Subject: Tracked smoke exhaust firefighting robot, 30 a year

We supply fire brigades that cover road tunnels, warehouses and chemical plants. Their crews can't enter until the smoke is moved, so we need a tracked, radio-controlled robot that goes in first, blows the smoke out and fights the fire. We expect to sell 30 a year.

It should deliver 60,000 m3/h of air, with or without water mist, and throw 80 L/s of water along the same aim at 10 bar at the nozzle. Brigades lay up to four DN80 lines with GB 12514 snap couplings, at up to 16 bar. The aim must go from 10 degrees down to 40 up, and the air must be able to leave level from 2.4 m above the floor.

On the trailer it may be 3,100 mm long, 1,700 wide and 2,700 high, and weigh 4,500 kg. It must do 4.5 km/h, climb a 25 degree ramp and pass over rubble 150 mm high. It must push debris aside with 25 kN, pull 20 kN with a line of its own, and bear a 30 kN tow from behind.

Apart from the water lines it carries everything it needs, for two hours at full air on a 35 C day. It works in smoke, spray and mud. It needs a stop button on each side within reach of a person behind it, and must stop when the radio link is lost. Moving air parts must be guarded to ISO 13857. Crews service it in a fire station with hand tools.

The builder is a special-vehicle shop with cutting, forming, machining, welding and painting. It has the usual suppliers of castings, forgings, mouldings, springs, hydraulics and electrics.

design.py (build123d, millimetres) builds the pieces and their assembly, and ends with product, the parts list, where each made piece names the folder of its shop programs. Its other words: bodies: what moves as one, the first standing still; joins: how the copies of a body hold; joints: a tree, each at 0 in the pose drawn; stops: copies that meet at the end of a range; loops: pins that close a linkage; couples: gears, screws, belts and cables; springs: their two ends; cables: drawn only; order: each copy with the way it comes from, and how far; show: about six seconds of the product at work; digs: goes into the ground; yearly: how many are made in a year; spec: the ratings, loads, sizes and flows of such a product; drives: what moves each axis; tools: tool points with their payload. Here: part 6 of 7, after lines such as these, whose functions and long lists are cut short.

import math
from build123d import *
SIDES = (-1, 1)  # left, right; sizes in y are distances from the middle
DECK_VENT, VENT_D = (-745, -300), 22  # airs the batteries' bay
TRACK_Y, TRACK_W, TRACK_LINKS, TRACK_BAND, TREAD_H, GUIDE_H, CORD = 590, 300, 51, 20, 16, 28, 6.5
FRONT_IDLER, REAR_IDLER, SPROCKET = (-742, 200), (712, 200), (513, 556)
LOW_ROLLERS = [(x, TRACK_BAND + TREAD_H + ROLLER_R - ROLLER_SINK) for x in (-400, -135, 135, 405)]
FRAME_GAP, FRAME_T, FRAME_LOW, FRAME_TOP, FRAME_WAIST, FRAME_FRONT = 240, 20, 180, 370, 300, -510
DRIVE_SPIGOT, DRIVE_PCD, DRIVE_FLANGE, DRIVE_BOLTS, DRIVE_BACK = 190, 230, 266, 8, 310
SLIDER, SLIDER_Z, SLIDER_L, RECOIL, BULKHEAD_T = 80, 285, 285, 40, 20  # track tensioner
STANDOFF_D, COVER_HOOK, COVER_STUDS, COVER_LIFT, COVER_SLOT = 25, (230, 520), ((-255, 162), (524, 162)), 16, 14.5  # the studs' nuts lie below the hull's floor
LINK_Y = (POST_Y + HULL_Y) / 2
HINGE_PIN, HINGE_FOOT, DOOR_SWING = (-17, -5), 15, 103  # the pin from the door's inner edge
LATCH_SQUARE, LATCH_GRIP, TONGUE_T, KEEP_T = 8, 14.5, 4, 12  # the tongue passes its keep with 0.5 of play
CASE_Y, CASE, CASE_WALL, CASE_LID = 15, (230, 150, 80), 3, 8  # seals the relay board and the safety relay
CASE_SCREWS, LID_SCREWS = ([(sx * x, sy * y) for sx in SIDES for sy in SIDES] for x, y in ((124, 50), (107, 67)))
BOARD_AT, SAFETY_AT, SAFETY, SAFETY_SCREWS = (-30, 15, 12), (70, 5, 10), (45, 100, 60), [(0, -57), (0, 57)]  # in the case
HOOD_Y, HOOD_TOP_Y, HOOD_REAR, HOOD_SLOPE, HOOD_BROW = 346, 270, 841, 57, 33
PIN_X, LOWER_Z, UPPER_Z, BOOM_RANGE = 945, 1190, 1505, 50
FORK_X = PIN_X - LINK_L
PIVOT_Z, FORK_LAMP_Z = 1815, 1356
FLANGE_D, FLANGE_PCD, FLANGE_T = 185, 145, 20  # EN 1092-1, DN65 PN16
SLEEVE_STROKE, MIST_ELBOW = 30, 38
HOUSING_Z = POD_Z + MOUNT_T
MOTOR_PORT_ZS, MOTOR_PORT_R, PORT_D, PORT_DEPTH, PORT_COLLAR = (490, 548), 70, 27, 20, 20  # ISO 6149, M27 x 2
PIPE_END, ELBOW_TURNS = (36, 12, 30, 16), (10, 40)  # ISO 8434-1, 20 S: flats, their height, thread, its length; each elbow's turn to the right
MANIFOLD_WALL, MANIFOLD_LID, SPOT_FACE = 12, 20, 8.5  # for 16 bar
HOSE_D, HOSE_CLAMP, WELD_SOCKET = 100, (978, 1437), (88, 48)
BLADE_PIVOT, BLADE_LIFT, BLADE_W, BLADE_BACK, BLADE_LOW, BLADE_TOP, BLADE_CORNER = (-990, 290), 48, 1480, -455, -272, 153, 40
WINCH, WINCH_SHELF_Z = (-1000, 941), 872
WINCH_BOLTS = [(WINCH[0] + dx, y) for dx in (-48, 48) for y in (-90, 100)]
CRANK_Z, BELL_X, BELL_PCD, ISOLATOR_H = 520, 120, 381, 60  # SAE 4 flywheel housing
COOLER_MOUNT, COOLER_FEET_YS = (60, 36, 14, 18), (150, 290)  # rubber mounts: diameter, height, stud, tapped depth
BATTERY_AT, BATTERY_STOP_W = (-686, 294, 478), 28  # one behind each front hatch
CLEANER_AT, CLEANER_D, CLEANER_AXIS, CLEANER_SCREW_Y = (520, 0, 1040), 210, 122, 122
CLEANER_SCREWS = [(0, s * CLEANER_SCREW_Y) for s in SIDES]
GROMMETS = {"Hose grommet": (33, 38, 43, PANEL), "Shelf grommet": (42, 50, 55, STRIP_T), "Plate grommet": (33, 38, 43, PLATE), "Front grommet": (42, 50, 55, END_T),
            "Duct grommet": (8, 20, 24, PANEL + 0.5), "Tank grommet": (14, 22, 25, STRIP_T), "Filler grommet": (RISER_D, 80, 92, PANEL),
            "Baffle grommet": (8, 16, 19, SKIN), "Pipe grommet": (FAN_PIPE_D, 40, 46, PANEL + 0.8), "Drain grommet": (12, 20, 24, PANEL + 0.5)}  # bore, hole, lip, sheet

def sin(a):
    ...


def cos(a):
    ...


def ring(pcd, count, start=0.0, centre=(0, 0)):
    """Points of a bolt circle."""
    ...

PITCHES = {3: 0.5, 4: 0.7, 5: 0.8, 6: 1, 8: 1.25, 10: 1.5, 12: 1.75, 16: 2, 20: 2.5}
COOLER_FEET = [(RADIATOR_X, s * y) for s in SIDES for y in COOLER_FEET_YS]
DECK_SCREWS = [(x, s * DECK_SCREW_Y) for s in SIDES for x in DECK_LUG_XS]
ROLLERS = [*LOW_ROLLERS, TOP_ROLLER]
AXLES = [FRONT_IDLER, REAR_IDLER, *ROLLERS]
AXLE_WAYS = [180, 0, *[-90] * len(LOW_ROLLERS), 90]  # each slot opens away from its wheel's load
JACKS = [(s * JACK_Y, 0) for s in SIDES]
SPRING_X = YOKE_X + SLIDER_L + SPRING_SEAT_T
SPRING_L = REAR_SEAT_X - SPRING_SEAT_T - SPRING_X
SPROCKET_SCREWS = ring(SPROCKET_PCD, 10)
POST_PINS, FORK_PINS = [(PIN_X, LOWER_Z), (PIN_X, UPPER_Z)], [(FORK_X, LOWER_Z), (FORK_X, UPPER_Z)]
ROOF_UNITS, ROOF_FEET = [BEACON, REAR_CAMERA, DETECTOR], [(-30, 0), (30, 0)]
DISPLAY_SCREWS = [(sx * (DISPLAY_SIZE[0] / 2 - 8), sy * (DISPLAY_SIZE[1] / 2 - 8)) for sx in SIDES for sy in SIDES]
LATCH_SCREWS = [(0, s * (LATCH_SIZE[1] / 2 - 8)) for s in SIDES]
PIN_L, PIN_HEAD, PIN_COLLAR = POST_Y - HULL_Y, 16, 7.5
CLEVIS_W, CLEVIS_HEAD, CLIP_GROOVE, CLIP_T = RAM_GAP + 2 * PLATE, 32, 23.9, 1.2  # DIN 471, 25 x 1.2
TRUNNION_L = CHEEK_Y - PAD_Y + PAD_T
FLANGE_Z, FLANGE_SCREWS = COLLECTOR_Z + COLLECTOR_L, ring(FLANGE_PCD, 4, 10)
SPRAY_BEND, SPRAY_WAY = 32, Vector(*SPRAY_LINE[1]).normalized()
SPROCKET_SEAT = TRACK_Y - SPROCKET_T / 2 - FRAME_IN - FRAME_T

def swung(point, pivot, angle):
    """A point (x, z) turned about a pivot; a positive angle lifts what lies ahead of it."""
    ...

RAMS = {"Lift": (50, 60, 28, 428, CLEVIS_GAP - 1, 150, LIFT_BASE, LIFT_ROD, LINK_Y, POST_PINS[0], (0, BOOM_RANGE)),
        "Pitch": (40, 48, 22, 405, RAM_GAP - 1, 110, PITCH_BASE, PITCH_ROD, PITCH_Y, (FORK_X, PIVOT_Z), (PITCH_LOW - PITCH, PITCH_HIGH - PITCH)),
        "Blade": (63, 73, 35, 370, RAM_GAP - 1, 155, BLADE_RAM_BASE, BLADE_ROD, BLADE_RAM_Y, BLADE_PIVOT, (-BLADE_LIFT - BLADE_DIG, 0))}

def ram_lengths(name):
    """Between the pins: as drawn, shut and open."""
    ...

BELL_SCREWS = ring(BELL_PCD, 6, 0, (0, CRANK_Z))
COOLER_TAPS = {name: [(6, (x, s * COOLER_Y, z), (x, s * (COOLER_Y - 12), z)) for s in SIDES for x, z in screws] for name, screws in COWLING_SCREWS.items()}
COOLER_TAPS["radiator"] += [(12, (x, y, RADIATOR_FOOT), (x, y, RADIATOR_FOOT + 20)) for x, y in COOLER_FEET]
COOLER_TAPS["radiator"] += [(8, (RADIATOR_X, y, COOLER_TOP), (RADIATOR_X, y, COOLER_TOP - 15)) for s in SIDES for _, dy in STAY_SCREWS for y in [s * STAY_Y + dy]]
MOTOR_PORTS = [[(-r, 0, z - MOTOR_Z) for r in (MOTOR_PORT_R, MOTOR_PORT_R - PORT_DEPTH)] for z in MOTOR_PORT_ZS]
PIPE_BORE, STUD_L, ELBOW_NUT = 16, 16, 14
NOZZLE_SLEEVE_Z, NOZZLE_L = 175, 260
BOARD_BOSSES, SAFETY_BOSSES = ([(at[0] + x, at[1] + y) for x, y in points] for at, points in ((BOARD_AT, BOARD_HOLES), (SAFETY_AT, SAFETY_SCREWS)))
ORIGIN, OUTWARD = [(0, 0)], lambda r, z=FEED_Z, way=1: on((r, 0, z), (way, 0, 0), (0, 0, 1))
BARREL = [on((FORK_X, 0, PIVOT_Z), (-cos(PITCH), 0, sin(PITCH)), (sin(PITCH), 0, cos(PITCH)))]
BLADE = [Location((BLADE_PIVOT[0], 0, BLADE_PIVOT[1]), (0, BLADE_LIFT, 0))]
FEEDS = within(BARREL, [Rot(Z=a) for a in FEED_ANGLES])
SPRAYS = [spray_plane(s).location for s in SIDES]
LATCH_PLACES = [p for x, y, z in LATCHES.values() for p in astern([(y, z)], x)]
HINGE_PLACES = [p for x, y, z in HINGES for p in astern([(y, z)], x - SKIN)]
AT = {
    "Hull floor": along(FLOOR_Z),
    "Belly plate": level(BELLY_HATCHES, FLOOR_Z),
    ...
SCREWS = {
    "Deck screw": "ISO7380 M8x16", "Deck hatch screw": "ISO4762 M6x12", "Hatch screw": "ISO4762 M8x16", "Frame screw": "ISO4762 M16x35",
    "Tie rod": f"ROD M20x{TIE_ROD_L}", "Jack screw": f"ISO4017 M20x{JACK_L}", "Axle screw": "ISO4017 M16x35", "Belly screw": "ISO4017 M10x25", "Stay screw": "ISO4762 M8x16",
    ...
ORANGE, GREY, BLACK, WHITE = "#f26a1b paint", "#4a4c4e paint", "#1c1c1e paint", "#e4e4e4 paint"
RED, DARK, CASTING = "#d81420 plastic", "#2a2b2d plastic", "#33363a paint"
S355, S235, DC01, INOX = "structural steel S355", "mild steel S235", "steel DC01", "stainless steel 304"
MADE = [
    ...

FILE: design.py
    (DC01, "#787b7d paint", "Door grille"),
    (DC01, "zinc steel", "Backplate"),
    (S355, "zinc steel", "Latch tongue, Axle washer, Cage sleeve"),
    ("wear steel 450 HB", BLACK, "Sprocket, Wear edge"),
    ("alloy steel 42CrMo4", "blackened steel", "Wheel axle, Boom pin, Lift pin, Clevis pin, Trunnion, Fan shaft"),
    (S235, "blackened steel", "Pin flag"),
    ("steel C45", "blackened steel", "Axle spacer, Spring seat, Shaft sleeve, Hub washer"),
    ("spring steel", BLACK, "Recoil spring"),
    ("phosphor bronze", "phosphor bronze", "Link bush, Trunnion bush"),
    (INOX, INOX, "Water socket, Feed bridge, Water spigot, Monitor pipe, Collector, Collector cap, Monitor flange, Monitor stay, Mist feed, Mist ring, "
                 "Manifold, Manifold top, Manifold bottom, Manifold stay, Spray tube, Spray guard, Spray collar, Spray bracket"),
    (INOX, ORANGE, "Feed tube, Feed cap, Feed foot"),
    ("aluminium A356", "aluminium", "Impeller hub"),
    ("aluminium A356", ORANGE, "Lamp pod"),
    ("PC", "#6b6e70 plastic", "Sight pane"),
    ("FR4", "green plastic", "Relay board"),
]


def thread(d, start, end, male=False, pitch=None):
    return {"male": male, "d": d, "pitch": pitch or PITCHES[d], "from": list(start), "to": list(end)}


def taps(points, d, z0, z1):
    return [thread(d, (x, y, z0), (x, y, z1)) for x, y in points]


def stud(d, depth, pitch):
    return [thread(d, (0, 0, 0), (0, 0, -depth), True, pitch)]


def bought(name, finish, grams, material="mild steel S235", threads=(), **more):
    return {"bought": name, "finish": finish, "material": material, "grams": grams, **({"threads": list(threads)} if threads else {}), **more}


G_PITCH = 2.309
TRAVEL_DRIVE = "travel drive: 28 cm3 piston motor with spring-applied brake and 40:1 two-stage planetary gearbox, 4500 N m"
FAN_MOTOR = "axial piston motor 32 cm3, 40 MPa, ISO 3019-2 100 B4, with anti-cavitation valve"
NOZZLE = "jet and spray monitor nozzle 80 L/s, DN65 PN16, with 24 V screw actuator and 24 V shut-off ball valve"
WINCH_UNIT = "electric winch 20 kN: 24 V 2.2 kW motor, planetary gearbox and brake"
LATCH_UNIT, HINGE_UNIT = "flush quarter-turn latch with detent", "weld-on concealed hinge"
BOUGHT = {
    **{name: {"bought": size} for name, size in SCREWS.items()},
    "Tie rod nut": {"bought": "ISO4032 M20"},
    "Jack nut": {"bought": "ISO4032 M20"},
    "Box nut": {"bought": "ISO7040 M5"},
    "Cover nut": {"bought": "ISO7040 M12"},
    "Sill nut": {"bought": "CLINCH M6"},
    "Deck nut": {"bought": "CLINCH M6"},
    "Hood nut": {"bought": "CLINCH M6"},
    "Louvre nut": {"bought": "CLINCH M4"},
    "Weld nut": bought("hexagon weld nut DIN 929 M8", BLACK, 6, threads=taps(ORIGIN, 8, 0, 6.5)),
    "Antenna nut": {"bought": "ISO4035 M16"},
    "Rear light nut": {"bought": "ISO4035 M12"},
    "Spigot ring": {"bought": "ORING 70x3.5", "material": "rubber EPDM"},
    "Dust ring": {"bought": "ORING 70x6", "material": "rubber NBR"},
    "Flange ring": {"bought": "ORING 85x3.5", "material": "rubber EPDM"},
    **{f"{place} bearing {part}": bought(name, "steel", grams, "bearing steel 100Cr6")
       for place, name, masses in (("Wheel", "double-row ball bearing 4208-2RS C3", (220, 280)), ("Fan", "ball bearing 6208-2RS C3", (160, 210)))
       for part, grams in zip(("inner", "outer"), masses)},
    "Wheel seal": bought("cassette shaft seal 50 x 80 x 10 for mud and water, with its own running sleeve", "black rubber", 70, "rubber NBR"),
    "Track": bought("rubber track belt 300 x 84 x 51, flame-retardant, with steel cords and cores", "black rubber", 135000, "rubber NR"),
    "Travel drive case": bought(TRAVEL_DRIVE, BLACK, 38000, "ductile iron", taps(ring(DRIVE_PCD, DRIVE_BOLTS, 22.5), 16, 0, 28)),
    "Travel drive hub": bought(TRAVEL_DRIVE, BLACK, 32000, "ductile iron", taps(SPROCKET_SCREWS, 12, SPROCKET_SEAT, SPROCKET_SEAT - 22)),
    **{f"{name} {part}": bought(f"hydraulic cylinder {RAMS[name][0]}/{RAMS[name][2]}, 16 MPa, with bronze-bushed eyes and load-holding valve", finish, grams)
       for name, masses, paint in (("Lift", (7500, 2200), "chrome"), ("Pitch", (4800, 1500), "#55585b paint"), ("Blade", (5500, 3000), GREY))
       for part, finish, grams in zip(("cylinder", "rod"), (paint, "chrome"), masses)},
    "Circlip": bought("circlip DIN 471 25 x 1.2", "blackened steel", 2, "spring steel", flexible=True),
    **{f"{place} nipple": bought("grease nipple DIN 71412 M8 x 1", "blackened steel", 5, threads=stud(8, 6, 1)) for place in ("Grease", "Clevis", "Trunnion")},
    "Engine": bought("turbo diesel engine, 4 cylinders, 3.8 L, 90 kW at 2200 rpm, with fan, 24 V alternator, starter and start relay", CASTING, 390000, "cast iron",
                     [thread(10, (BELL_X, y, z), (BELL_X + 25, y, z)) for y, z in BELL_SCREWS]
                     + taps([(CLEANER_AT[0] + u, v) for u, v in CLEANER_SCREWS], 8, CLEANER_AT[2], CLEANER_AT[2] - 20)),
    "Pump stack": bought("pump stack on SAE 4 coupling: two 46 cm3 travel pumps and a 53 cm3 fan pump, each with charge pump and flushing valve; 11 cm3 service pump",
        BLACK, 125000, "cast iron"),
    "Engine mount": bought("rubber engine mount 80 x 60 M12", "black rubber", 700, "rubber NR", taps(ORIGIN, 12, 0, 20) + taps(ORIGIN, 12, ISOLATOR_H, ISOLATOR_H - 20)),
    **{name.capitalize(): bought(what, "#202224 paint", grams, "aluminium 6061-T6", [thread(*tap) for tap in COOLER_TAPS[name]])
       for name, what, grams in (("radiator", "engine radiator 650 x 750, filled", 40000), ("oil cooler", "oil cooler 650 x 640, 0.9 kW/K at 90 L/min, with bypass valve", 21000))},
    "Cooler mount": bought("rubber mount 60 x 36, M12 stud and M12 tapped", "black rubber", 230, "rubber NR",
        taps(ORIGIN, 12, 0, COOLER_MOUNT[3]) + [thread(12, (0, 0, COOLER_MOUNT[1]), (0, 0, sum(COOLER_MOUNT[1:3])), True)]),
    "Air cleaner": bought("dry air cleaner, 8 inch, 7.5 m3/min", DARK, 3500, "PP"),
    "Silencer": bought("exhaust silencer with spark arrester, in an insulating jacket", INOX, 9000, INOX),
    "Valve bank": bought("valve bank, five proportional sections, 24 V", CASTING, 24000, "cast iron"),
    "Return filter": bought("tank-top return filter 150 L/min", "aluminium", 2500, "aluminium A380"),
    "Filler": bought("weld-on filler neck with breather cap", "#b8501a paint", 400),
    "Battery": bought("sealed lead-acid battery 12 V 70 Ah, L3", DARK, 19000, "PP"),
    "Main fuse": bought("battery terminal clamp with two cube fuses, 250 A and 30 A", RED, 250, "brass CW617N"),
    "Deck vent": bought("mushroom breather vent M22 x 1.5", DARK, 40, "PA6-GF30", stud(VENT_D, 14, 1.5)),
    "Vent nut": bought("panel nut M22 x 1.5", "zinc steel", 12, threads=[thread(VENT_D, (0, 0, 0), (0, 0, 6), pitch=1.5)]),
    "Stack elbow": bought("weld elbow 88.9 x 3.2", GREY, 700),
    "Fan motor": bought(FAN_MOTOR, BLACK, 9000, "ductile iron", [thread(PORT_D, *ends, pitch=2) for ends in MOTOR_PORTS]),
    "Port stud": bought("weld-on stud end M27 x 2 with O-ring, ISO 6149-2, 40 MPa", "steel", 110, S355, stud(PORT_D, STUD_L, 2)),
    "Pipe end": bought("weld-on connector 20 S, ISO 8434-1, 40 MPa", "steel", 150, S355, [thread(PIPE_END[2], (0, 0, PIPE_END[1] + PIPE_END[3]), (0, 0, PIPE_END[1]), True, 2)]),
    "Pipe elbow": bought("swivel nut elbow 20 S, ISO 8434-1, 40 MPa", "zinc steel", 240, threads=[thread(PIPE_END[2], (0, 0, 0), (0, 0, ELBOW_NUT), pitch=2)]),
    "Fan motor shaft": bought(FAN_MOTOR, "steel", 3000),
    "Fan key": bought("parallel key DIN 6885 A 12 x 8 x 45", "steel", 32, "steel C45"),
    "Shaft seal": bought("shaft seal 50 x 68 x 8", "black rubber", 25, "rubber FKM"),
    "Nozzle": bought(NOZZLE, "#303234 paint", 9500, "aluminium 6061-T6"),
    "Nozzle sleeve": bought(NOZZLE, "#303234 paint", 2000, "aluminium 6061-T6"),
    "Mist jet": bought("mist nozzle in a weld-on socket, 0.33 L/s at 1 MPa", INOX, 25, INOX),
    "Spray jet": bought("weld-on spray nozzle", INOX, 25, INOX),
    "Drain plug": bought("drain cock M10 x 1", INOX, 50, INOX, stud(10, 10, 1)),
    "Spray union": bought("adjustable stud elbow M16 x 1.5, ISO 8434-1", INOX, 70, INOX, stud(16, 12, 1.5)),
    "Feed tee": bought("weld tee DN65, EN 10253", ORANGE, 1000, INOX),
    "Mist valve": bought("three-piece ball valve DN25 PN40 with weld ends and 24 V actuator, IP67", INOX, 2600, INOX),
    "Mist elbow": bought("weld elbow DN25, 30 x 2", INOX, 85, INOX),
    "Weld socket": bought("weld socket G2 1/2", INOX, 500, INOX, [thread(75.2, (0, 0, WELD_SOCKET[1]), (0, 0, 0), pitch=G_PITCH)]),
    "Half socket": bought("weld half socket G2 1/2", INOX, 250, INOX, [thread(75.2, (0, 0, MANIFOLD_LID), (0, 0, 0), pitch=G_PITCH)]),
    "Feed union": bought("hose union DN65 with weld end", ORANGE, 1100, INOX),
    "Riser union": bought("hose union DN65, G2 1/2", ORANGE, 1200, INOX, stud(75.2, 20, G_PITCH)),
    "Inlet coupling": bought("fire hose snap coupling DN80 with check valve, G2 1/2", "copper", 900, "aluminium 6061-T6", stud(75.2, 22, G_PITCH)),
    "Winch": bought(WINCH_UNIT, GREY, 19000, "aluminium A380",
        taps([(x - WINCH[0], y) for x, y in WINCH_BOLTS], 10, WINCH_SHELF_Z - WINCH[1], WINCH_SHELF_Z - WINCH[1] + 20)),
    "Winch drum": bought(WINCH_UNIT, GREY, 3000),
    "Winch rope": bought("wire rope 7 mm x 15 m", "#45474a paint", 3000, "steel C45"),
    "Winch hook": bought("swaged rope hook 20 kN", "zinc steel", 350, "alloy steel 42CrMo4"),
    "Marker lamp": bought("LED marker lamp 24 V 1 W", RED, 50, "PC"),
    "Work lamp": bought("LED work lamp 24 V 10 W", "clear", 90, "aluminium A380"),
    "Rear light": bought("LED bolt lamp 24 V 2 W, M12", "white plastic", 20, "PC", stud(12, 14, 1.75)),
    "Stop button": bought("emergency stop head, 22 mm, latching, IP66", RED, 35, "PA6", stud(22, 14, 1.5)),
    "Contact block": bought("sealed contact block with ring nut, two break contacts 24 V 3 A, IP67", DARK, 45, "PA6", [thread(22, (0, 0, 0), (0, 0, 14), pitch=1.5)]),
    "Isolator": bought("battery isolator 24 V 250 A with M10 studs and a second circuit of 30 A, IP67", DARK, 280, "PA6-GF30",
        [thread(22, (0, 0, 0), (0, 0, 11), True, 1.5), thread(8, (0, 0, 11), (0, 0, 23), True)]),
    "Isolator nut": bought("panel nut M22 x 1.5", "zinc steel", 12, threads=[thread(22, (0, 0, 0), (0, 0, 6), pitch=1.5)]),
    "Isolator knob": bought("isolator knob, M8 insert", RED, 25, "PA6-GF30", taps(ORIGIN, 8, 0, 14)),
    "Antenna": bought("rod antenna, M16 foot", DARK, 200, "PC", stud(16, 16, 2)),
    "Beacon": bought("LED beacon 24 V 8 W", RED, 300, "PC", taps(ROOF_FEET, 5, 0, 12)),
    "Rear camera": bought("camera with microphone, 24 V 3 W", "#3c3e40 paint", 450, "aluminium A380", taps(ROOF_FEET, 5, 0, 12)),
    "Front camera": bought("visible and thermal camera, 24 V 5 W", "#3c3e40 paint", 500, "aluminium A380"),
    "Gas detector": bought("gas and temperature detector, CAN, 24 V 2 W", "white plastic", 600, "PC", taps(ROOF_FEET, 5, 0, 12)),
    "Display": bought("CAN display, 5 inch, 24 V 6 W", "#3c3e40 plastic", 600, "PC", taps(DISPLAY_SCREWS, 4, 0, 7.5)),
    "Controller": bought("mobile controller, CANopen, 24 V, 24 outputs of 2.5 A in three groups, IP67", "aluminium", 1300, "aluminium A380"),
    "Radio": bought("radio receiver, CANopen, and video transmitter for two cameras, with two watchdog contacts, 24 V 15 W, IP67", DARK, 1100, "aluminium A380"),
    "Board case": bought("electronics case 230 x 150, IP66, with eight cable glands and a vent membrane", "#9a9ea2 plastic", 650, "PC",
        taps(BOARD_BOSSES, 3, BOARD_AT[2], 2) + taps(SAFETY_BOSSES, 4, SAFETY_AT[2], 2) + taps(LID_SCREWS, 4, CASE[2], CASE[2] - 12)),
    "Case lid": bought("lid 230 x 150 with moulded-in gasket", "#9a9ea2 plastic", 200, "PC"),
    "Safety relay": bought("safety relay 24 V, two channels, monitored reset, three force-guided contacts of 6 A DC-13, PL e", "#e6c619 plastic", 320, "PA6"),
    "Inclinometer": bought("CAN inclinometer 24 V", DARK, 90, "PBT-GF30"),
    "Latch": bought(LATCH_UNIT, "#55585b plastic", 130, "PA6-GF30", taps(LATCH_SCREWS, 4, 0, 7)),
    "Latch spindle": bought(LATCH_UNIT, "#55585b paint", 20, "zinc", taps(ORIGIN, 5, 0.5 - LATCH_GRIP - TONGUE_T, -6)),
    **{name: bought(f"open grommet {bore} x {hole}", "black rubber", 6, "rubber EPDM") for name, (bore, hole, *_) in GROMMETS.items()},
    **{name: bought("oil-proof grommet {} x {}".format(*GROMMETS[name]), "black rubber", 6, "rubber NBR") for name in ("Pipe grommet", "Drain grommet")},
    "Tank grommet": bought("fuel tank grommet 14 x 22", "black rubber", 4, "rubber NBR"),
    "Filler grommet": bought("fuel filler grommet 70 x 80", "black rubber", 20, "rubber NBR"),
    "Tank plug": bought("screw plug DIN 908 M10 x 1 with sealing ring", "zinc steel", 8, threads=stud(10, 8, 1)),
    "Door hinge": bought(HINGE_UNIT, "steel", 30),
    "Hinge leaf": bought(HINGE_UNIT, "steel", 50),
    "Reflector": bought("self-adhesive reflector 272 x 42", RED, 8, "acrylic"),
}
PIECES = {**{name: {"folder": name.lower().replace(" ", "_"), "material": material, "finish": finish} for material, finish, names in MADE
    for name in names.split(", ")}, **BOUGHT}
PIECES["Idler slider"]["threads"] = [thread(20, (SLIDER_L, 0, 0), (SLIDER_L - 40, 0, 0))]
PIECES["Frame bulkhead"]["threads"] = [thread(20, (BULKHEAD_T, y, z), (0, y, z)) for y, z in JACKS]
HANDS = ("left", "right")
WHEEL_NAMES = ("front idler", "rear idler", *(f"roller {k + 1}" for k in range(len(LOW_ROLLERS))), "top roller")
ACROSS, FORWARD = [0, 1, 0], list(Plane(BARREL[0]).z_dir)


def each(names, share=0, of=1):
    """The copies of these pieces, or one of so many equal shares: the left ones are share 0 of 2."""
    return [f"{name}-{k + 1}" for name in names.split(", ") for k in range(share * len(AT[name]) // of, (share + 1) * len(AT[name]) // of)]


def at_stations(names, stations, count, sides=(0, 1)):
    """Of pieces that stand at so many stations a side, those at some of them."""
    return [copy for s in sides for k in stations for copy in each(names, s * count + k, 2 * count)]


def wheel_rims(side, k):
    return each("Idler disc, Idler rim", 2 * side + k, 4) if k < 2 else each("Roller disc", len(ROLLERS) * side + k - 2, 2 * len(ROLLERS))


def in_barrel(height, y, length):
    return list((BARREL[0] * Pos(height, y, length)).position)


# Stations of a side. Boom pins: 0, 1 post; 2, 3 fork; 4 blade; 5 lift cylinder. Clevis pins: 0 lift rod; 1, 2 pitch; 3, 4 blade.
CLEVIS, KEPT = "Clevis pin, Pin flag, Flag screw, Clevis nipple, Circlip", "Pin keeper, Keeper screw, Grease nipple"
BLADE_WELDS = "Blade top, Blade sole, Blade end, Blade arm, Blade lug"
*LINK_GUIDES, TIE_GUIDE = each("Hose guide")
BODIES = {
    "hull": each("Hull floor"),
    "fork": each("Fork tie, Inner cheek, Left outer cheek, Right outer cheek, Cheek hood, Cheek front, Pitch lug, Trunnion, Trunnion cap, Cap screw, Front camera, Camera screw")
    + at_stations("Boom pin", (2, 3), 5) + at_stations(KEPT, (2, 3), 6) + at_stations(CLEVIS, [1], 5) + at_stations("Marker lamp, Marker screw", [1], 3)
    + at_stations("Plate grommet", [2], 3) + [TIE_GUIDE],
    "barrel": each("Duct, Duct grommet, Duct lip, Duct frame, Shroud saddle, Trunnion pad, Trunnion bush, Pad saddle, Pad web, Pitch bracket, Pitch stringer, Pitch ear, "
                   "Guard lug, Outlet guard, Fan guard, Guard boss, Guard rib, Guard screw, Fan pod, Guide vane, "
                   "Pod ring, Fan mount, Mount screw, Housing screw, Bearing housing, Fan bearing outer, Shaft seal, Fan motor, Shroud, Nose, "
                   "Port stud, Fan pipe, Pipe end, Pipe elbow, Pipe grommet, Drain grommet, Trunnion nipple, Dust ring, "
                   "Shroud screw, Lamp pod, Pod screw, Work lamp, Lamp screw, "
                   "Water socket, Feed bridge, Water spigot, Spigot ring, Feed tee, Feed tube, Feed cap, Feed union, Feed foot, Feed screw, "
                   "Monitor pipe, Collector, Collector cap, Monitor flange, Monitor stay, "
                   "Flange ring, Nozzle, Nozzle screw, Mist valve, Mist elbow, Mist feed, Mist ring, Mist jet") + at_stations(CLEVIS, [2], 5)
                   + each("Inclinometer, Inclinometer screw", 1, 3),
    "impeller": each("Fan shaft, Shaft sleeve, Fan bearing inner, Fan motor shaft, Fan key, Impeller hub, Hub washer, Hub screw"),
    "nozzle sleeve": each("Nozzle sleeve"),
    "blade": each(f"Blade back, {BLADE_WELDS}, Blade corner, Left mouldboard, Right mouldboard, Wear edge, Edge screw, Arm boss") + at_stations("Link bush", [4], 5)
    + at_stations(CLEVIS, [4], 5),
    "winch drum": each("Winch drum, Winch rope"),
}
DOORS = {"console flap": "Console flap", "rear door": "Rear door, Door grille"}
for n, (door, leaf) in enumerate(DOORS.items()):
    BODIES |= {door: each(leaf) + each("Hinge leaf, Latch, Latch screw", n, 2), f"{door} latch": each("Latch spindle, Latch tongue, Tongue screw", n, 2)}
for n, hand in enumerate(HANDS):
    BODIES |= {
        f"{hand} sprocket": each("Travel drive hub, Sprocket, Sprocket screw", n, 2),
        f"{hand} tensioner": each("Idler slider, Idler yoke, Idler arm, Tie rod, Tie rod nut, Recoil spring", n, 2) + at_stations("Spring seat", [0], 2, [n])
        + at_stations("Wheel axle, Axle spacer, Wheel bearing inner, Axle washer, Axle screw", [0], len(AXLES), [n]),
        **{f"{hand} {wheel}": at_stations("Wheel hub, Wheel bearing outer, Wheel seal", [k], len(AXLES), [n]) + wheel_rims(n, k) for k, wheel in enumerate(WHEEL_NAMES)},
        f"{hand} lower link": each("Lower link, Lower eye, Lug foot, Lift lug", n, 2) + at_stations("Link bush", (0, 2), 5, [n])
        + at_stations(CLEVIS, [0], 5, [n]) + at_stations("Reflector", [1], 3, [n])
        + (each("Inclinometer, Inclinometer screw", 0, 3) + LINK_GUIDES) * n,
        f"{hand} upper link": each("Upper link, Upper eye", n, 2) + at_stations("Link bush", (1, 3), 5, [n]),
        **{f"{hand} {ram.lower()} {part}": each(f"{ram} {part}", n, 2) for ram in RAMS for part in ("cylinder", "rod")},
    }


def joined(kind, pieces, to):
    """Each of these copies with its fellow among those; names stand for all their copies."""
    to = each(to) if isinstance(to, str) else to
    lots = [each(name) for name in pieces.split(", ")] if isinstance(pieces, str) else [pieces]
    return [[lot[k * len(lot) // count], to[k * len(to) // count], kind] for lot in lots for count in [max(len(lot), len(to))] for k in range(count)]


def handed(name):
    return each(f"Left {name}, Right {name}")


DECK_NUTS, TABLE_WELD_NUTS = each("Weld nut")[:len(DECK_SCREWS)], each("Weld nut")[len(DECK_SCREWS):]
WELDS = [
    ("Hull side, Hull front, Hull rear, Tow eye, Cross beam", "Hull floor"), ("Battery shelf", "Hull side"), ("Battery shelf", "Hull front"),
    ("Battery stop", "Battery shelf"), (DECK_NUTS, "Deck lug"), (TABLE_WELD_NUTS, "Valve table"), ("Table web", "Valve table"), ("Stay lug", "Cabinet shelf"),
    ("Hull front, Hull rear, Drive collar, Deck lug, Inner post plate, Bay baffle", "Hull side"), (handed("sill"), "Hull side"), ("Beam flange", each("Cross beam") * 2),
    ("Post front, Post filler, Cabinet shelf, Cabinet frame, Cabinet skin, Cowl cheek", "Inner post plate"), ("Cowl cheek", "Cowl"),
    ("Cowl foot", "Hull side"), ("Post front", "Outer post plate"),
    (handed("post back"), "Inner post plate"), (handed("post back"), "Outer post plate"), ("Cabinet frame, Bay baffle", "Cabinet shelf"), ("Console", "Cabinet skin"),
    ("Door hinge, Door stop", each("Console, Cowl")), ("Hinge leaf", each("Console flap, Rear door")), ("Door grille", "Rear door"),
    ("Pivot lug, Ram lug, Line lug", "Hull front"), ("Winch shelf", "Ram lug"), ("Stack base", "Deck"), ("Stack base, Stack elbow", "Stack pipe"),
    ("Slider guide, Frame bulkhead", "Inner frame plate"), ("Slider guide, Frame bulkhead", "Outer frame plate"), ("Slider guide, Frame bulkhead", "Frame top"),
    ("Idler slider, Idler arm", "Idler yoke"),
    ("Idler disc", at_stations("Wheel hub", (0, 1), len(AXLES))), ("Idler rim", "Idler disc"),
    ("Roller disc", at_stations("Wheel hub", range(2, len(AXLES)), len(AXLES))),
    ("Hub grille, Cover standoff", handed("track cover")), ("Hood bevel", "Hood top"), ("Louvre frame", handed("hood side")), ("Louvre screen", "Louvre panel"),
    ("Lower eye, Lug foot", "Lower link"), ("Lift lug", "Lug foot"), ("Pin flag", "Clevis pin"),
    (LINK_GUIDES, ["Lower link-2"]), ([TIE_GUIDE], "Fork tie"), ("Upper eye", "Upper link"), ("Inner cheek, Pitch lug", "Fork tie"),
    ("Cheek hood, Cheek front", "Inner cheek"), ("Cheek hood, Cheek front", handed("outer cheek")),
    ("Duct lip, Duct frame, Shroud saddle, Pad saddle, Pitch bracket, Pitch stringer, Guard lug, Outlet guard, Guide vane, Water socket, Monitor stay", "Duct"),
    ("Pad saddle, Pad web", "Trunnion pad"), ("Pitch ear, Pitch stringer", "Pitch bracket"), ("Pitch stringer", ["Duct frame-1"]),
    ("Guide vane, Pod ring", "Fan pod"), ("Port stud, Pipe end", "Fan pipe"), ("Guard boss, Guard rib", "Fan guard"), ("Guard rib", "Guard boss"), ("Nose", "Shroud"),
    ("Feed bridge", "Water socket"), ("Water spigot, Feed tube, Feed foot", "Feed tee"), ("Feed union", at_stations("Feed tube", [0], 2)),
    ("Feed cap", at_stations("Feed tube", [1], 2)),
    ("Monitor pipe", "Water socket"), ("Monitor pipe, Collector cap, Monitor flange, Mist valve", "Collector"), ("Monitor flange, Mist ring", "Monitor stay"),
    ("Mist elbow", "Mist valve"), ("Mist elbow, Mist ring", "Mist feed"), ("Mist jet", "Mist ring"),
    ("Manifold top, Manifold bottom, Manifold stay", "Manifold"), ("Manifold stay", "Outer post plate"),
    ("Weld socket", "Manifold"), ("Half socket", "Manifold top"),
    (handed("inlet back"), handed("inlet face")), (handed("inlet front"), handed("inlet face")), ("Spray guard, Spray jet, Spray bracket", "Spray tube"),
    ("Spray collar", "Spray guard"),
    (BLADE_WELDS, "Blade back"), ("Blade corner", "Blade end"), ("Blade top, Blade sole, Blade end", handed("mouldboard")), ("Arm boss", "Blade arm"),
    *((f"{tank} tank floor, {tank} tank lid", f"{tank} tank wall") for tank in ("Oil", "Fuel")), ("Oil tank floor, Oil tank lid", "Suction wall"),
    ("Oil tank wall, Suction spigot", "Suction wall"), (["Fuel tank wall-1"], ["Fuel tank wall-2"]),  # both upright seams of each tank
    ("Filler riser", "Fuel tank lid"), ("Filler", each("Oil tank lid, Filler riser")),
]
JOINS = [
    *(join for pieces, to in WELDS for join in joined("weld", pieces, to)),
    *joined("press", "Wheel bearing outer", "Wheel hub"), *joined("press", "Fan bearing outer", "Bearing housing"), *joined("press", "Shaft seal", "Fan mount"),
    *joined("press", "Wheel seal", "Wheel hub"), *joined("glue", "Axle spacer", "Wheel axle"), *joined("press", "Spigot ring", "Water spigot"),
    *joined("press", at_stations("Link bush", (0, 2), 5), "Lower eye"), *joined("press", at_stations("Link bush", (1, 3), 5), "Upper eye"),
    *joined("press", at_stations("Link bush", [4], 5), "Arm boss"),
    *joined("press", "Trunnion bush", "Trunnion pad"), *joined("snap", "Circlip", "Clevis pin"),
    *joined("press", "Sill nut", handed("sill")), *joined("press", "Deck nut", "Deck"), *joined("press", "Louvre nut", "Louvre frame"),
    *joined("press", "Hood nut", handed("hood side")), *joined("clamp", "Main fuse", ["Battery-1"]),
    *joined("snap", "Hose grommet", "Post filler"), *joined("snap", "Shelf grommet", "Cabinet shelf"), *joined("snap", "Duct grommet, Pipe grommet, Drain grommet", "Duct"),
    *joined("snap", "Front grommet", "Hull front"), *joined("snap", "Tank grommet", "Fuel tank lid"), *joined("snap", "Filler grommet", "Deck"),
    *joined("snap", "Baffle grommet", "Bay baffle"),
    *joined("snap", at_stations("Plate grommet", (0, 1), 3), "Inner post plate"), *joined("snap", at_stations("Plate grommet", [2], 3), "Inner cheek"),
    *joined("linked", "Winch rope", "Winch drum"), *joined("rests", "Winch hook", "Winch shelf"),
    *joined("glue", "Sight pane", "Middle hatch"), *joined("glue", "Cage sleeve", at_stations("Spring seat", [1], 2)),
    *(join for k, to in enumerate((handed("track cover"), "Lower link", handed("post back"))) for join in joined("glue", at_stations("Reflector", [k], 3), to)),
]


def hinge(name, base, body, point, y, ends=None):
    return {"name": name, "type": "hinge", "on": base, "moves": body, "at": [point[0], y, point[1]], "axis": ACROSS, **({"range": list(ends)} if ends else {})}


def loop(a, b, point, y):
    return {"between": [a, b], "at": [point[0], y, point[1]], "axis": ACROSS}


def slope(a, b):
    return math.degrees(math.atan2(b[1] - a[1], a[0] - b[0]))

JOINTS = [
    hinge("boom", "hull", "left lower link", POST_PINS[0], -LINK_Y, (0, BOOM_RANGE)),
    hinge("fork", "left lower link", "fork", FORK_PINS[0], -LINK_Y, (-BOOM_RANGE, 0)),
    hinge("pitch", "fork", "barrel", (FORK_X, PIVOT_Z), 0, RAMS["Pitch"][-1]),
    {"name": "fan", "type": "hinge", "on": "barrel", "moves": "impeller", "at": in_barrel(0, 0, HOUSING_Z), "axis": FORWARD},
    {"name": "nozzle", "type": "slide", "on": "barrel", "moves": "nozzle sleeve", "at": in_barrel(0, 0, FLANGE_Z + FLANGE_T + NOZZLE_SLEEVE_Z), "axis": FORWARD,
        "range": [0, SLEEVE_STROKE]},
    hinge("blade", "hull", "blade", BLADE_PIVOT, 0, RAMS["Blade"][-1]),
    hinge("winch", "hull", "winch drum", WINCH, 0),
    hinge("right lower link", "hull", "right lower link", POST_PINS[0], LINK_Y, (0, BOOM_RANGE)),
]
LOOPS, COUPLES, SPRINGS = [loop("right lower link", "fork", FORK_PINS[0], LINK_Y)], [], []
STOPS = [{"joint": "nozzle", "at": at, "between": ["Nozzle sleeve-1", "Nozzle-1"]} for at in (0, SLEEVE_STROKE)]
for n, door in enumerate(DOORS):
    latch, pin = f"{door} latch", HINGE_PLACES[2 * n] * Pos(HINGE_PIN[0], 0, HINGE_PIN[1])
    JOINTS += [
        {"name": door, "type": "hinge", "on": "hull", "moves": door, "at": list(pin.position), "axis": [0, 0, -1], "range": [0, DOOR_SWING], "after": {latch: 90},
            "holds_by": "hand"},
        {"name": latch, "type": "hinge", "on": door, "moves": latch, "at": list(LATCH_PLACES[n].position), "axis": [1, 0, 0], "range": [0, 90],
            "holds_by": each("Latch spindle, Latch", n, 2)},
    ]
    STOPS += [{"joint": door, "at": 0, "between": [BODIES[door][0], f"Door stop-{n + 1}"]},
        *({"joint": latch, "at": at, "between": each("Latch spindle, Latch", n, 2)} for at in (0, 90))]
for n, (s, hand) in enumerate(zip(SIDES, HANDS)):
    JOINTS += [
        hinge(f"{hand} upper link", "hull", f"{hand} upper link", POST_PINS[1], s * LINK_Y, (0, BOOM_RANGE)),
        hinge(f"{hand} track", "hull", f"{hand} sprocket", SPROCKET, s * TRACK_Y),
        {"name": f"{hand} tensioner", "type": "slide", "on": "hull", "moves": f"{hand} tensioner", "at": [FRAME_FRONT, s * TRACK_Y, SLIDER_Z], "axis": [1, 0, 0],
            "range": [0, RECOIL]},
        *(hinge(f"{hand} {wheel}", "hull" if k else f"{hand} tensioner", f"{hand} {wheel}", AXLES[k], s * TRACK_Y) for k, wheel in enumerate(WHEEL_NAMES)),
    ]
    LOOPS.append(loop(f"{hand} upper link", "fork", FORK_PINS[1], s * LINK_Y))
    COUPLES += [{"follows": f"{hand} {wheel}", "drive": f"{hand} track", "between": [wheel_rims(n, k)[-1], f"Sprocket-{n + 1}"], "belt": f"Track-{n + 1}"}
        for k, wheel in enumerate(WHEEL_NAMES)]
    SPRINGS.append({"copy": f"Recoil spring-{n + 1}", "from": ["hull", [SPRING_X + SPRING_L, s * TRACK_Y, SLIDER_Z]],
        "to": [f"{hand} tensioner", [SPRING_X, s * TRACK_Y, SLIDER_Z]]})
    STOPS += [{"joint": f"{hand} tensioner", "at": 0, "between": [f"Tie rod nut-{2 * n + 1}", f"Cage sleeve-{n + 1}"]},
              {"joint": f"{hand} tensioner", "at": RECOIL, "between": [f"Idler yoke-{n + 1}", f"Slider guide-{2 * n + 1}"]}]
    for ram, base_body, moved in (("Lift", "hull", f"{hand} lower link"), ("Pitch", "fork", "barrel"), ("Blade", "hull", "blade")):
        *_, base, pin, y, pivot, ends = RAMS[ram]
        name, (drawn, *lengths) = f"{hand} {ram.lower()}", ram_lengths(ram)
        swings = [slope(base, swung(pin, pivot, a)) - slope(base, pin) for a in range(ends[0], ends[1] + 1)]
        JOINTS += [hinge(f"{name} cylinder", base_body, f"{name} cylinder", base, s * y, (min(swings), max(swings))),
                   {"name": f"{name} rod", "type": "slide", "on": f"{name} cylinder", "moves": f"{name} rod", "at": [pin[0], s * y, pin[1]],
                    "axis": [(pin[0] - base[0]) / drawn, 0, (pin[1] - base[1]) / drawn], "range": [length - drawn for length in lengths]}]
        LOOPS.append(loop(f"{name} rod", moved, pin, s * y))
        STOPS += [{"joint": f"{name} rod", "at": length - drawn, "between": each(f"{ram} rod, {ram} cylinder", n, 2)} for length in lengths]

# Boom, pitch and blade: rated at 16 MPa, peak at the relief valve's 20 MPa, each at its shortest lever; the boom as it lifts, the others as they pull.
# Two cylinders share each of these loads, and their load-holding valves are the brake; only the left one is named
DRIVES = [
    *({"joint": f"{hand} track", "by": each("Travel drive case, Travel drive hub", n, 2), "rated": 3000, "peak": 4500, "speed": 430, "brake": True}
        for n, hand in enumerate(HANDS)),
    {"joint": "boom", "by": ["Lift cylinder-1", "Lift rod-1"], "rated": 11000, "peak": 14000, "speed": 4, "brake": True},
    {"joint": "pitch", "by": ["Pitch cylinder-1", "Pitch rod-1"], "rated": 6500, "peak": 8000, "speed": 8, "brake": True},
    {"joint": "blade", "by": ["Blade cylinder-1", "Blade rod-1"], "rated": 16000, "peak": 20000, "speed": 16, "brake": True},
    {"joint": "fan", "by": ["Fan motor-1", "Fan motor shaft-1"], "rated": 160, "peak": 180, "speed": 19800},
    {"joint": "nozzle", "by": ["Nozzle-1", "Nozzle sleeve-1"], "rated": 800, "peak": 1000, "speed": 5, "brake": True},
    {"joint": "winch", "by": ["Winch-1", "Winch drum-1"], "rated": 670, "peak": 1000, "speed": 90, "brake": True},
]


# ---------------------------------------------------------------- order of assembly

UP, DOWN, AHEAD, ASTERN, OUT, IN = (Vector(*v) for v in ((0, 0, 1), (0, 0, -1), (-1, 0, 0), (1, 0, 0), (0, -1, 0), (0, 1, 0)))
FROM_BAY, FROM_REAR = (IN * 150, UP * 700), (IN * 120, AHEAD * 500, UP * 700)
MUZZLE, CROWN, BLADE_UP, BLADE_REAR = Plane(BARREL[0]).z_dir, Plane(BARREL[0]).x_dir, Plane(BLADE[0]).z_dir, Plane(BLADE[0]).x_dir


def put(pieces, *path):
    """A step for each piece, or one for a list of copies. The path leads from their place outward."""
    lots = [each(name) for name in pieces.split(", ")] if isinstance(pieces, str) else [pieces]
    way = {"path": [list(move) for move in path]} if len(path) > 1 else {"from": list(path[0].normalized()), "travel": path[0].length} if path else {}
    return [{"put": lot, **way} for lot in lots]


def mirrored(move, side):
    return Vector(move.X, -move.Y, move.Z) if side else move


def both(pieces, *path):
    """The same on both sides; the path is that of the left."""
    lots = [each(name) for name in pieces.split(", ")] if isinstance(pieces, str) else [pieces]
    return [step for lot in lots for n in (0, 1) for step in put(lot[n * len(lot) // 2:(n + 1) * len(lot) // 2], *(mirrored(move, n) for move in path))]


def own_way(pieces, travel=None, axis="z_dir", aside=0, then=()):
    """Each copy comes along its own axis; a screw from as far as it is long. Further out it may move along its own x, then as given for the left side."""
    steps = {}
    for copy in each(pieces) if isinstance(pieces, str) else pieces:
        name, number = copy.rsplit("-", 1)
        place = Plane(AT[name][int(number) - 1])
        path = [getattr(place, axis) * (travel or float(SCREWS[name].split("x")[-1]) + 2), *[place.x_dir * aside] * bool(aside),
            *(mirrored(move, place.origin.Y > 0) for move in then)]
        steps.setdefault((name, *(round(v, 3) for move in path for v in move)), put([], *path)[0])["put"].append(copy)
    return list(steps.values())


def group(name, steps, *path):
    return [{"group": name, "steps": steps}, *put([f"@{name}"], *path)]


def wheel_steps(n, k):
    mine, out = lambda names: at_stations(names, [k], len(AXLES), [n]), mirrored(OUT, n)
    steps = put(mine("Wheel hub"))
    for copy, s in zip(wheel_rims(n, k), SIDES * 2):
        steps += put([copy], out * s * 80)
    for inner, outer, seal, s in zip(mine("Wheel bearing inner"), mine("Wheel bearing outer"), mine("Wheel seal"), SIDES):
        steps += put([inner, outer], out * s * 45) + put([seal], out * s * 20)
    steps += put(mine("Wheel axle"), out * -280) + put(mine("Axle spacer"), out * 45)
    return group(f"{HANDS[n]} {WHEEL_NAMES[k]}", steps, Vector(cos(AXLE_WAYS[k]), 0, sin(AXLE_WAYS[k])) * 250) + own_way(mine("Axle washer"), 10) + own_way(mine("Axle screw"))


def running_gear_steps(n):
    hand, mine, out = HANDS[n], lambda names: each(names, n, 2), mirrored(OUT, n)
    slider = put(mine("Idler slider")) + put(mine("Idler yoke"), AHEAD * 20) + put(mine("Idler arm"), AHEAD * 40) + put(mine("Tie rod"), ASTERN * 40)
    spring = put(mine("Recoil spring")) + own_way(mine("Spring seat"), -30)
    frame = (put(mine("Inner frame plate")) + put(mine("Slider guide, Frame bulkhead"), out * 20) + put(mine("Outer frame plate"), out * 20)
             + put(mine("Frame top"), UP * 20)
             + group(f"{hand} spring", spring, DOWN * 220)  # a press holds it at this length until the tie rod's nuts are on
             + group(f"{hand} slider", slider, AHEAD * 950) + put(mine("Cage sleeve"), ASTERN * 122, UP * 100)
             + [step for nut in mine("Tie rod nut") for step in put([nut], ASTERN * 60, UP * 100)]
             + [step for screw, nut in zip(mine("Jack screw"), mine("Jack nut")) for step in group(screw.lower(), put([screw]) + put([nut], AHEAD * 60), ASTERN * 45, UP * 100)]
             + [step for k in range(len(AXLES)) for step in wheel_steps(n, k)])
    hook, *nuts = mine("Cover nut")
    cover = (put([handed("track cover")[n]]) + put(mine("Hub grille, Cover standoff"), out * -20) + put(mine("Cover stud"), out * -25) + own_way([hook], 20)
             + put(at_stations("Reflector", [0], 3, [n]), out * 30))
    return (group(f"{hand} track frame", frame, out * 100) + own_way(mine("Frame screw")) + put(mine("Travel drive case, Travel drive hub"), out * 200)
            + own_way(mine("Drive screw"), then=FROM_BAY)
            + put(mine("Sprocket"), out * 140) + own_way(mine("Sprocket screw"))
            + [{"put": mine("Track"), "in_place": "wound"}]  # levered over the wheels with the jack screws backed off
            + group(f"{hand} track cover", cover, UP * COVER_LIFT, out * 400) + own_way(nuts, 20))


def door_steps(n, name):
    mine, (leaf, *grille) = lambda names: each(names, n, 2), each(DOORS[name])
    hinges = [step for pair in zip(mine("Door hinge"), mine("Hinge leaf")) for step in put(list(pair), AHEAD * 15, IN * 100, ASTERN * 100)]
    steps = put([leaf]) + put(grille, AHEAD * 10) * len(grille) + put(mine("Latch, Latch spindle"), ASTERN * 20) + own_way(mine("Latch screw"))
    return (hinges + put(mine("Door stop"), AHEAD * 15, OUT * 100, ASTERN * 100) + group(name, steps, ASTERN * 30)
            + own_way(mine("Latch tongue"), -20, then=FROM_REAR) + own_way(mine("Tongue screw"), then=FROM_REAR))


def manifold_steps(n):
    mine, sockets = lambda names: each(names, n, 2), each("Weld socket, Half socket", n, 2)
    steps = put(mine("Manifold")) + own_way(mine("Manifold bottom"), -20) + put(mine("Manifold top"), UP * 20) + own_way(sockets, 50)
    return (put(mine("Manifold stay"), mirrored(OUT, n) * 20) + group(f"{HANDS[n]} manifold", steps, mirrored(OUT, n) * 100)
            + own_way(mine("Drain plug, Spray union"), 14))


def inlet_steps(n):
    mine, out, (face, back, front) = lambda names: each(names, n, 2), mirrored(OUT, n), ([handed(f"inlet {part}")[n]] for part in ("face", "back", "front"))
    spray = put(mine("Spray tube")) + own_way(mine("Spray guard"), -450) + own_way(mine("Spray collar"), -450) + own_way(mine("Spray jet"), 20)
    return (group(f"{HANDS[n]} inlet housing", put(face) + put(back, out * -30) + put(front, out * -30), out * 200) + own_way(mine("Inlet screw"))
            + own_way(mine("Inlet coupling, Riser union"), 60)
            + put(mine("Spray bracket"), out * 20) + own_way(mine("Bracket screw"))
            + group(f"{HANDS[n]} spray tube", spray, (Plane(SPRAYS[n]).from_local_coords(SPRAY_WAY) - SPRAYS[n].position) * 70))


def tank_steps(n, tank, *path):
    walls = [step for wall in each(("Oil tank wall, Suction wall", "Fuel tank wall")[n]) for step in put([wall], UP * 20)]
    steps = (put(f"{tank} tank floor") + walls + put(f"{tank} tank lid", UP * 20) + own_way(("Suction spigot", "Filler riser")[n], 20)
             + put(each("Filler", n, 2), UP * 20))
    return group(f"{tank.lower()} tank", steps, *path) + own_way(each("Tank screw", n, 2), 520, then=(IN * 50, UP * 100)) + own_way(each("Tank plug", n, 2), 35)


def battery_clamp_steps():
    """Over the battery and out through its hatch."""
    places = {copy: place.position for name in ("Battery clamp", "Battery screw") for copy, place in zip(each(name), AT[name])}
    return [step for copy, at in places.items() for step in put([copy], UP * 215, *[ASTERN * 40] * (at.X < BATTERY_AT[0]), mirrored(OUT, at.Y > 0) * 250)]


def hood_side_steps(n):
    """Inboard of the boom's hose guides, up, and out behind the barrel."""
    mine, out = lambda names: each(names, n, 2), mirrored(OUT, n)
    steps = (put([handed("hood side")[n]]) + put(mine("Louvre frame"), out * -20) + own_way(mine("Louvre nut, Hood nut"), 10)
             + group(f"{HANDS[n]} louvre", put(mine("Louvre panel")) + put(mine("Louvre screen"), out * -20), out * 20) + own_way(mine("Louvre screw")))
    return group(f"{HANDS[n]} hood side", steps, AHEAD * 15, out * -30, UP * 620, ASTERN * 165, UP * 300) + own_way(mine("Hood screw"))


def pin_steps(stations):
    """Headed pins with their keepers and grease nipples."""
    pins = at_stations("Boom pin", stations, 5) if max(stations) < 5 else each("Lift pin")
    mine = lambda name: at_stations(name, stations, 6)
    return own_way(pins, PIN_L + 5) + own_way(mine("Pin keeper"), 15, "x_dir") + own_way(mine("Keeper screw")) + own_way(mine("Grease nipple"), 10)


def clevis_steps(station):
    steps = []
    for n, hand in enumerate(HANDS):
        (pin, flag, screw, nipple, clip), out = at_stations(CLEVIS, [station], 5, [n]), mirrored(OUT, n)
        steps += (group(f"{hand} flag pin {station + 1}", put([pin]) + put([flag, nipple], out * 10), out * (CLEVIS_W + 12)) + own_way([screw]) + own_way([clip], -12))
    return steps


def link_steps(n, k, name):
    mine = lambda names: each(names, n, 2)
    lugs = put(mine("Lug foot"), DOWN * 20) + put(mine("Lift lug"), DOWN * 20) + put(LINK_GUIDES, OUT * 20) * n
    fittings = own_way(at_stations("Reflector", [1], 3, [n]), 10) + (own_way(["Inclinometer-1"], 10) + own_way(each("Inclinometer screw", 0, 3))) * n
    steps = (put(mine(f"{name} link")) + own_way(mine(f"{name} eye"), -20, "x_dir") + lugs * (1 - k) + own_way(at_stations("Link bush", (k, k + 2), 5, [n]), 35)
             + fittings * (1 - k))
    return group(f"{HANDS[n]} {name.lower()} link", steps, AHEAD * 200)


def ram_steps(ram, move):
    return [step for n in (0, 1) for step in put(each(f"{ram} cylinder, {ram} rod", n, 2), move)]


def marker_steps(station):
    return own_way(at_stations("Marker lamp", [station], 3), 15) + own_way(at_stations("Marker screw", [station], 3))


def switch_steps(n):
    mine = lambda names: each(names, n, 2)
    steps = put([handed("switch plate")[n]]) + own_way(mine("Stop button, Contact block"), 20)
    isolator = own_way("Isolator", -30) + own_way("Isolator nut, Isolator knob", 25)
    return group(f"{HANDS[n]} switches", steps + isolator * (1 - n), ASTERN * 90) + own_way(mine("Switch screw"))


def feed_steps(n):
    mine, out, (rear, front) = lambda names: each(names, n, 2), Plane(FEEDS[n]).x_dir, each("Feed tube", n, 2)
    steps = (put(mine("Feed tee")) + put([rear], MUZZLE * -20) + put([front], MUZZLE * 20) + put(mine("Feed union"), MUZZLE * -20) + put(mine("Feed cap"), MUZZLE * 20)
             + put(mine("Water spigot, Feed foot"), out * -20) + put(mine("Spigot ring"), out * -40))
    return group(f"{HANDS[n]} feed pipe", steps, out * 100) + own_way(mine("Feed screw"), 32, then=(IN * 68 + CROWN * 34, MUZZLE * 600))


def fan_steps():
    rear, front = (each("Fan bearing inner, Fan bearing outer", k, 2) for k in (0, 1))
    return (put("Bearing housing") + put(rear, MUZZLE * -25) + put(["Shaft sleeve-2"], MUZZLE * 110) + put(front, MUZZLE * 80) + put("Fan shaft", MUZZLE * 220)
            + put(each("Fan motor, Fan motor shaft"), MUZZLE * 60) + own_way(each("Housing screw", 1, 2), aside=60)
            + group("fan mount", put("Fan mount") + put("Shaft seal", MUZZLE * 15), MUZZLE * -100)
            + own_way(each("Housing screw", 0, 2)) + put(["Shaft sleeve-1"], MUZZLE * -100) + put("Fan key", CROWN * 12))


def fan_pipe_steps(n):
    mine = lambda names: each(names, n, 2)
    steps = put(mine("Fan pipe")) + put(mine("Port stud"), CROWN * 20) + put(mine("Pipe end"), CROWN * -20)
    return group(f"fan pipe {n + 1}", steps, CROWN * -340) + put(mine("Pipe elbow"), CROWN * -20)


def barrel_steps():
    pod = put("Fan pod") + put("Pod ring", MUZZLE * -30) + own_way("Guide vane", 20, "x_dir")
    mist = put("Mist ring") + put("Mist feed", MUZZLE * -20) + put("Mist elbow", MUZZLE * -20) + own_way("Mist jet", 10)
    monitor = (put("Collector") + put("Collector cap", MUZZLE * -20) + put("Monitor flange", MUZZLE * 20) + own_way("Monitor pipe, Mist valve", 30)
               + own_way("Monitor stay", 20, "x_dir") + group("mist ring", mist, MUZZLE * 300))
    shroud = (put("Shroud") + put("Nose", MUZZLE * 20) + both("Lamp pod", OUT * 30) + own_way("Pod screw", 150, then=[MUZZLE * 400]) + own_way("Work lamp", 40)
              + own_way("Lamp screw"))
    guard = put("Fan guard") + put("Guard boss, Guard rib", MUZZLE * -20)
    return (put("Duct") + put("Pitch bracket", MUZZLE * 720) + own_way("Pitch stringer", 20, "x_dir") + put(["Duct frame-1"], MUZZLE * 350) + put(["Duct frame-2"], MUZZLE * 180)
            + put("Duct lip", MUZZLE * -20) + put("Shroud saddle", CROWN * 20)
            + group("fan pod", pod, MUZZLE * -900) + put("Outlet guard", MUZZLE * 320) + put("Guard lug", MUZZLE * -470) + both("Pad saddle, Pad web, Trunnion pad", OUT * 30)
            + put("Pitch ear", MUZZLE * -20) + own_way("Trunnion bush", 30) + own_way("Dust ring, Trunnion nipple", 10)
            + own_way("Water socket", 70) + own_way("Feed bridge", 20) + group("monitor", monitor, MUZZLE * 320)
            + own_way("Duct grommet, Pipe grommet, Drain grommet", 12) + own_way(["Inclinometer-2"], 10) + own_way(each("Inclinometer screw", 1, 3)) + group("shroud", shroud, MUZZLE * 1350)
            + own_way("Shroud screw") + feed_steps(0) + feed_steps(1)
            + put("Flange ring", MUZZLE * 20) + put(each("Nozzle, Nozzle sleeve"), MUZZLE * 220) + own_way("Nozzle screw", aside=50, then=[MUZZLE * 300])
            + group("fan cartridge", fan_steps(), MUZZLE * -950) + own_way("Mount screw") + fan_pipe_steps(0) + fan_pipe_steps(1)
            + put("Impeller hub", MUZZLE * -620) + put("Hub washer", MUZZLE * -80)
            + own_way("Hub screw") + group("fan guard", guard, MUZZLE * -470) + own_way("Guard screw"))


FORK_STEPS = (put("Fork tie") + both("Inner cheek", OUT * 20) + put("Pitch lug", AHEAD * 20) + put([TIE_GUIDE], ASTERN * 20) + both("Cheek front, Cheek hood", OUT * 20)
              + both(handed("outer cheek"), OUT * 20)
              + own_way("Front camera", 10) + own_way("Camera screw") + marker_steps(1) + own_way(at_stations("Plate grommet", [2], 3), -16))
BLADE_STEPS = (put("Blade back") + put("Blade sole", BLADE_UP * -20) + put("Blade top", BLADE_UP * 20) + put("Left mouldboard, Right mouldboard", BLADE_REAR * -100)
               + both("Blade end", OUT * 20) + own_way("Blade corner", 20)
               + [step for n, hand in enumerate(HANDS) for step in group(f"{hand} blade arm", put(each("Blade arm", n, 2)) + own_way(each("Arm boss", n, 2), 70), BLADE_REAR * 20)]
               + put("Blade lug", BLADE_REAR * 20) + own_way(at_stations("Link bush", [4], 5), 35) + own_way(["Wear edge-1"], 20)
               + own_way(["Wear edge-2"], 20) + own_way("Edge screw"))
BACKPLATE_STEPS = (put("Backplate") + put("Board case, Controller, Radio", ASTERN * 20) + own_way("Box screw") + own_way("Box nut", 12)
                   + put("Relay board, Safety relay", ASTERN * 90) + own_way("Board screw, Relay screw", 90) + put("Case lid", ASTERN * 20) + own_way("Lid screw")
                   + own_way(["Inclinometer-3"], 10) + own_way(each("Inclinometer screw", 2, 3)))
FOOT_MOUNTS, TOP_MOUNTS = each("Cooler mount")[:len(COOLER_FEET)], each("Cooler mount")[len(COOLER_FEET):]
PACK_STEPS = (put("Oil cooler") + put("Fan cowling", AHEAD * 110) + put("Radiator", ASTERN * 60) + own_way("Cowling screw") + own_way(FOOT_MOUNTS, -20)
              + put("Cooler stay", UP * 20) + own_way("Stay screw"))
ORDER = [
    *put("Hull floor"), *put("Hull side, Hull rear", UP * 20), *put("Hull front", AHEAD * 20), *put("Battery shelf, Battery stop", UP * 400),
    *put("Tow eye, Cross beam", DOWN * 20), *both("Beam flange, Drive collar, Inner post plate", OUT * 20),
    *put("Deck lug, Left sill, Right sill", UP * 60), *own_way(DECK_NUTS, 10), *own_way("Sill nut", 10), *both(handed("post back"), OUT * 20),
    *both("Post front, Outer post plate", OUT * 20), *put("Post filler, Cabinet shelf", UP * 750), *put("Stay lug", DOWN * 20),
    *put("Cabinet frame, Cabinet skin", UP * 450), *put("Bay baffle, Console, Cowl cheek, Cowl", ASTERN * 50),
    *both("Cowl foot", OUT * 20), *put("Pivot lug, Ram lug, Line lug", AHEAD * 20), *put("Winch shelf", UP * 20),
    *manifold_steps(0), *manifold_steps(1),
    *(step for n, door in enumerate(DOORS) for step in door_steps(n, door)), *own_way("Rear light", 20), *own_way("Rear light nut", 16, then=FROM_REAR),
    *running_gear_steps(0), *running_gear_steps(1),
    *own_way("Baffle grommet", -12), *own_way(TOP_MOUNTS, -20), *group("cooler pack", PACK_STEPS, AHEAD * 240, UP * 600), *own_way("Mount bolt"),
    *put("Engine mount", UP * 600), *own_way("Floor screw"),
    *group("engine", put("Engine") + put("Pump stack", AHEAD * 60) + own_way("Pump screw") + put("Air cleaner", UP * 20) + own_way("Cleaner screw"), AHEAD * 100,
        UP * 600), *own_way("Engine screw", then=(OUT * 60, UP * 600)),
    *tank_steps(0, "Oil", UP * 600), *put("Return filter", UP * 210), *own_way("Filter screw"), *tank_steps(1, "Fuel", OUT * 50, UP * 600), *own_way("Tank grommet", 14),
    *put("Earth screw", UP * 200, OUT * 60, UP * 400),
    *group("valve table", put("Valve table") + own_way(TABLE_WELD_NUTS, 10) + put("Table web", DOWN * 370), UP * 600), *put("Table screw", UP * 600),
    *put("Valve bank, Silencer", UP * 250), *own_way("Valve screw, Silencer screw"),
    *group("deck", put("Deck") + put("Stack base, Stack pipe, Stack elbow", UP * 20) + own_way("Deck nut", 10) + own_way("Deck vent, Vent nut", 20), UP * 90),
    *own_way("Deck screw"), *put("Belly plate", DOWN * 20), *own_way("Belly screw"),
    *own_way("Filler grommet", 80), *put("Deck hatch", UP * 20), *own_way("Deck hatch screw"),
    *both("Battery", UP * 100, OUT * 250), *battery_clamp_steps(), *put("Main fuse", UP * 25, OUT * 150),
    *(step for n, hand in enumerate(HANDS) for step in group(f"{hand} middle hatch", put(each("Middle hatch", n, 2)) + own_way(each("Sight pane", n, 2), 10),
        mirrored(OUT, n) * 12)),
    *both("Front hatch, Rear hatch", OUT * 12), *own_way("Hatch screw"), *marker_steps(0),
    *own_way("Hose grommet, Shelf grommet", -12), *own_way(at_stations("Plate grommet", (0, 1), 3), -16), *own_way("Front grommet", -26), *own_way("Display", 50),
    *own_way("Display screw"), *own_way("Antenna, Beacon, Rear camera, Gas detector", 20), *own_way("Antenna nut", 50, then=[AHEAD * 250]), *own_way("Roof screw"),
    *group("backplate", BACKPLATE_STEPS, AHEAD * 110), *own_way("Backplate screw"), *switch_steps(0), *switch_steps(1), *marker_steps(2),
    *own_way(at_stations("Reflector", [2], 3), 10),
    *ram_steps("Lift", AHEAD * 120), *pin_steps([5]), *(step for n in (0, 1) for k, name in enumerate(("Lower", "Upper")) for step in link_steps(n, k, name)),
    *pin_steps((0, 1)), *clevis_steps(0),
    *group("fork", FORK_STEPS, AHEAD * 180), *pin_steps((2, 3)), *ram_steps("Pitch", AHEAD * 100), *clevis_steps(1),
    *group("barrel", barrel_steps(), UP * 500), *own_way("Trunnion", TRUNNION_L + 5), *own_way("Trunnion cap", 10), *own_way("Cap screw"), *clevis_steps(2),
    *hood_side_steps(0), *hood_side_steps(1),
    *group("hood top", put("Hood top") + both("Hood bevel", OUT * 20), AHEAD * 8, UP * 80, Vector(cos(HOOD_SLOPE), 0, sin(HOOD_SLOPE)) * 750), *own_way("Hood top screw"),
    *inlet_steps(0), *inlet_steps(1), *both("Hose clamp", OUT * 20), *own_way("Clamp screw"),
    *ram_steps("Blade", AHEAD * 150), *clevis_steps(3), *group("blade", BLADE_STEPS, AHEAD * 150), *pin_steps([4]), *clevis_steps(4), *put("Winch hook", UP * 40),
    *put(each("Winch, Winch drum"), UP * 20), *own_way("Winch screw"),
    {"put": each("Winch rope"), "in_place": "wound"},
]


# ---------------------------------------------------------------- two water hoses

HOSE, LEAD, LIVE, BRAID = "black rubber", "black plastic", "red plastic", INOX


def run(d, finish, *stations):
    """A hose or cable through stations: a name changes the body, a point may carry its direction. On the barrel, points are in the barrel's own axes."""
    body, points = "hull", []
    for station in stations:
        if isinstance(station, str):
            body = station
            continue
        point, way = Vector(*station[:3]), station[3] if len(station) > 3 else None
        points.append((body, Vector(*in_barrel(*point)) if body == "barrel" else point, way if way is None else Vector(*way)))
    through = []
    for k, (body, point, way) in enumerate(points):
        mean = (point - points[k - 1][1]).normalized() * (k > 0) + (points[(k + 1) % len(points)][1] - point).normalized() * (k + 1 < len(points)) if way is None else way
        through.append([body, [round(v, 2) for v in point], [round(v, 4) for v in mean.normalized()]])
    return {"d": d, "finish": finish, "through": through}


def sided(s, *stations):
    """Stations of the left side, for either side."""
    flip = lambda v: (v[0], -s * v[1], v[2])
    return [p if isinstance(p, str) else (*flip(p), *(flip(list(way)) for way in p[3:])) for p in stations]


# The two water hoses are equally long but arch differently, and lie free between clamp and union
HOSE_ARCHES = (((1025, -610, 1660, (0.2, 0, 1)), (440, -210, 2235, (-0.87, 0.42, 0.25)), (318, -318, 105, (-0.95, -0.32, -0.05))),
               ((1015, -540, 1760, (0.1, 0.38, 0.92)), (555, -130, 2140, (-1, 0.2, -0.05)), (345, -308, 100, (-1, -0.2, 0.1))))
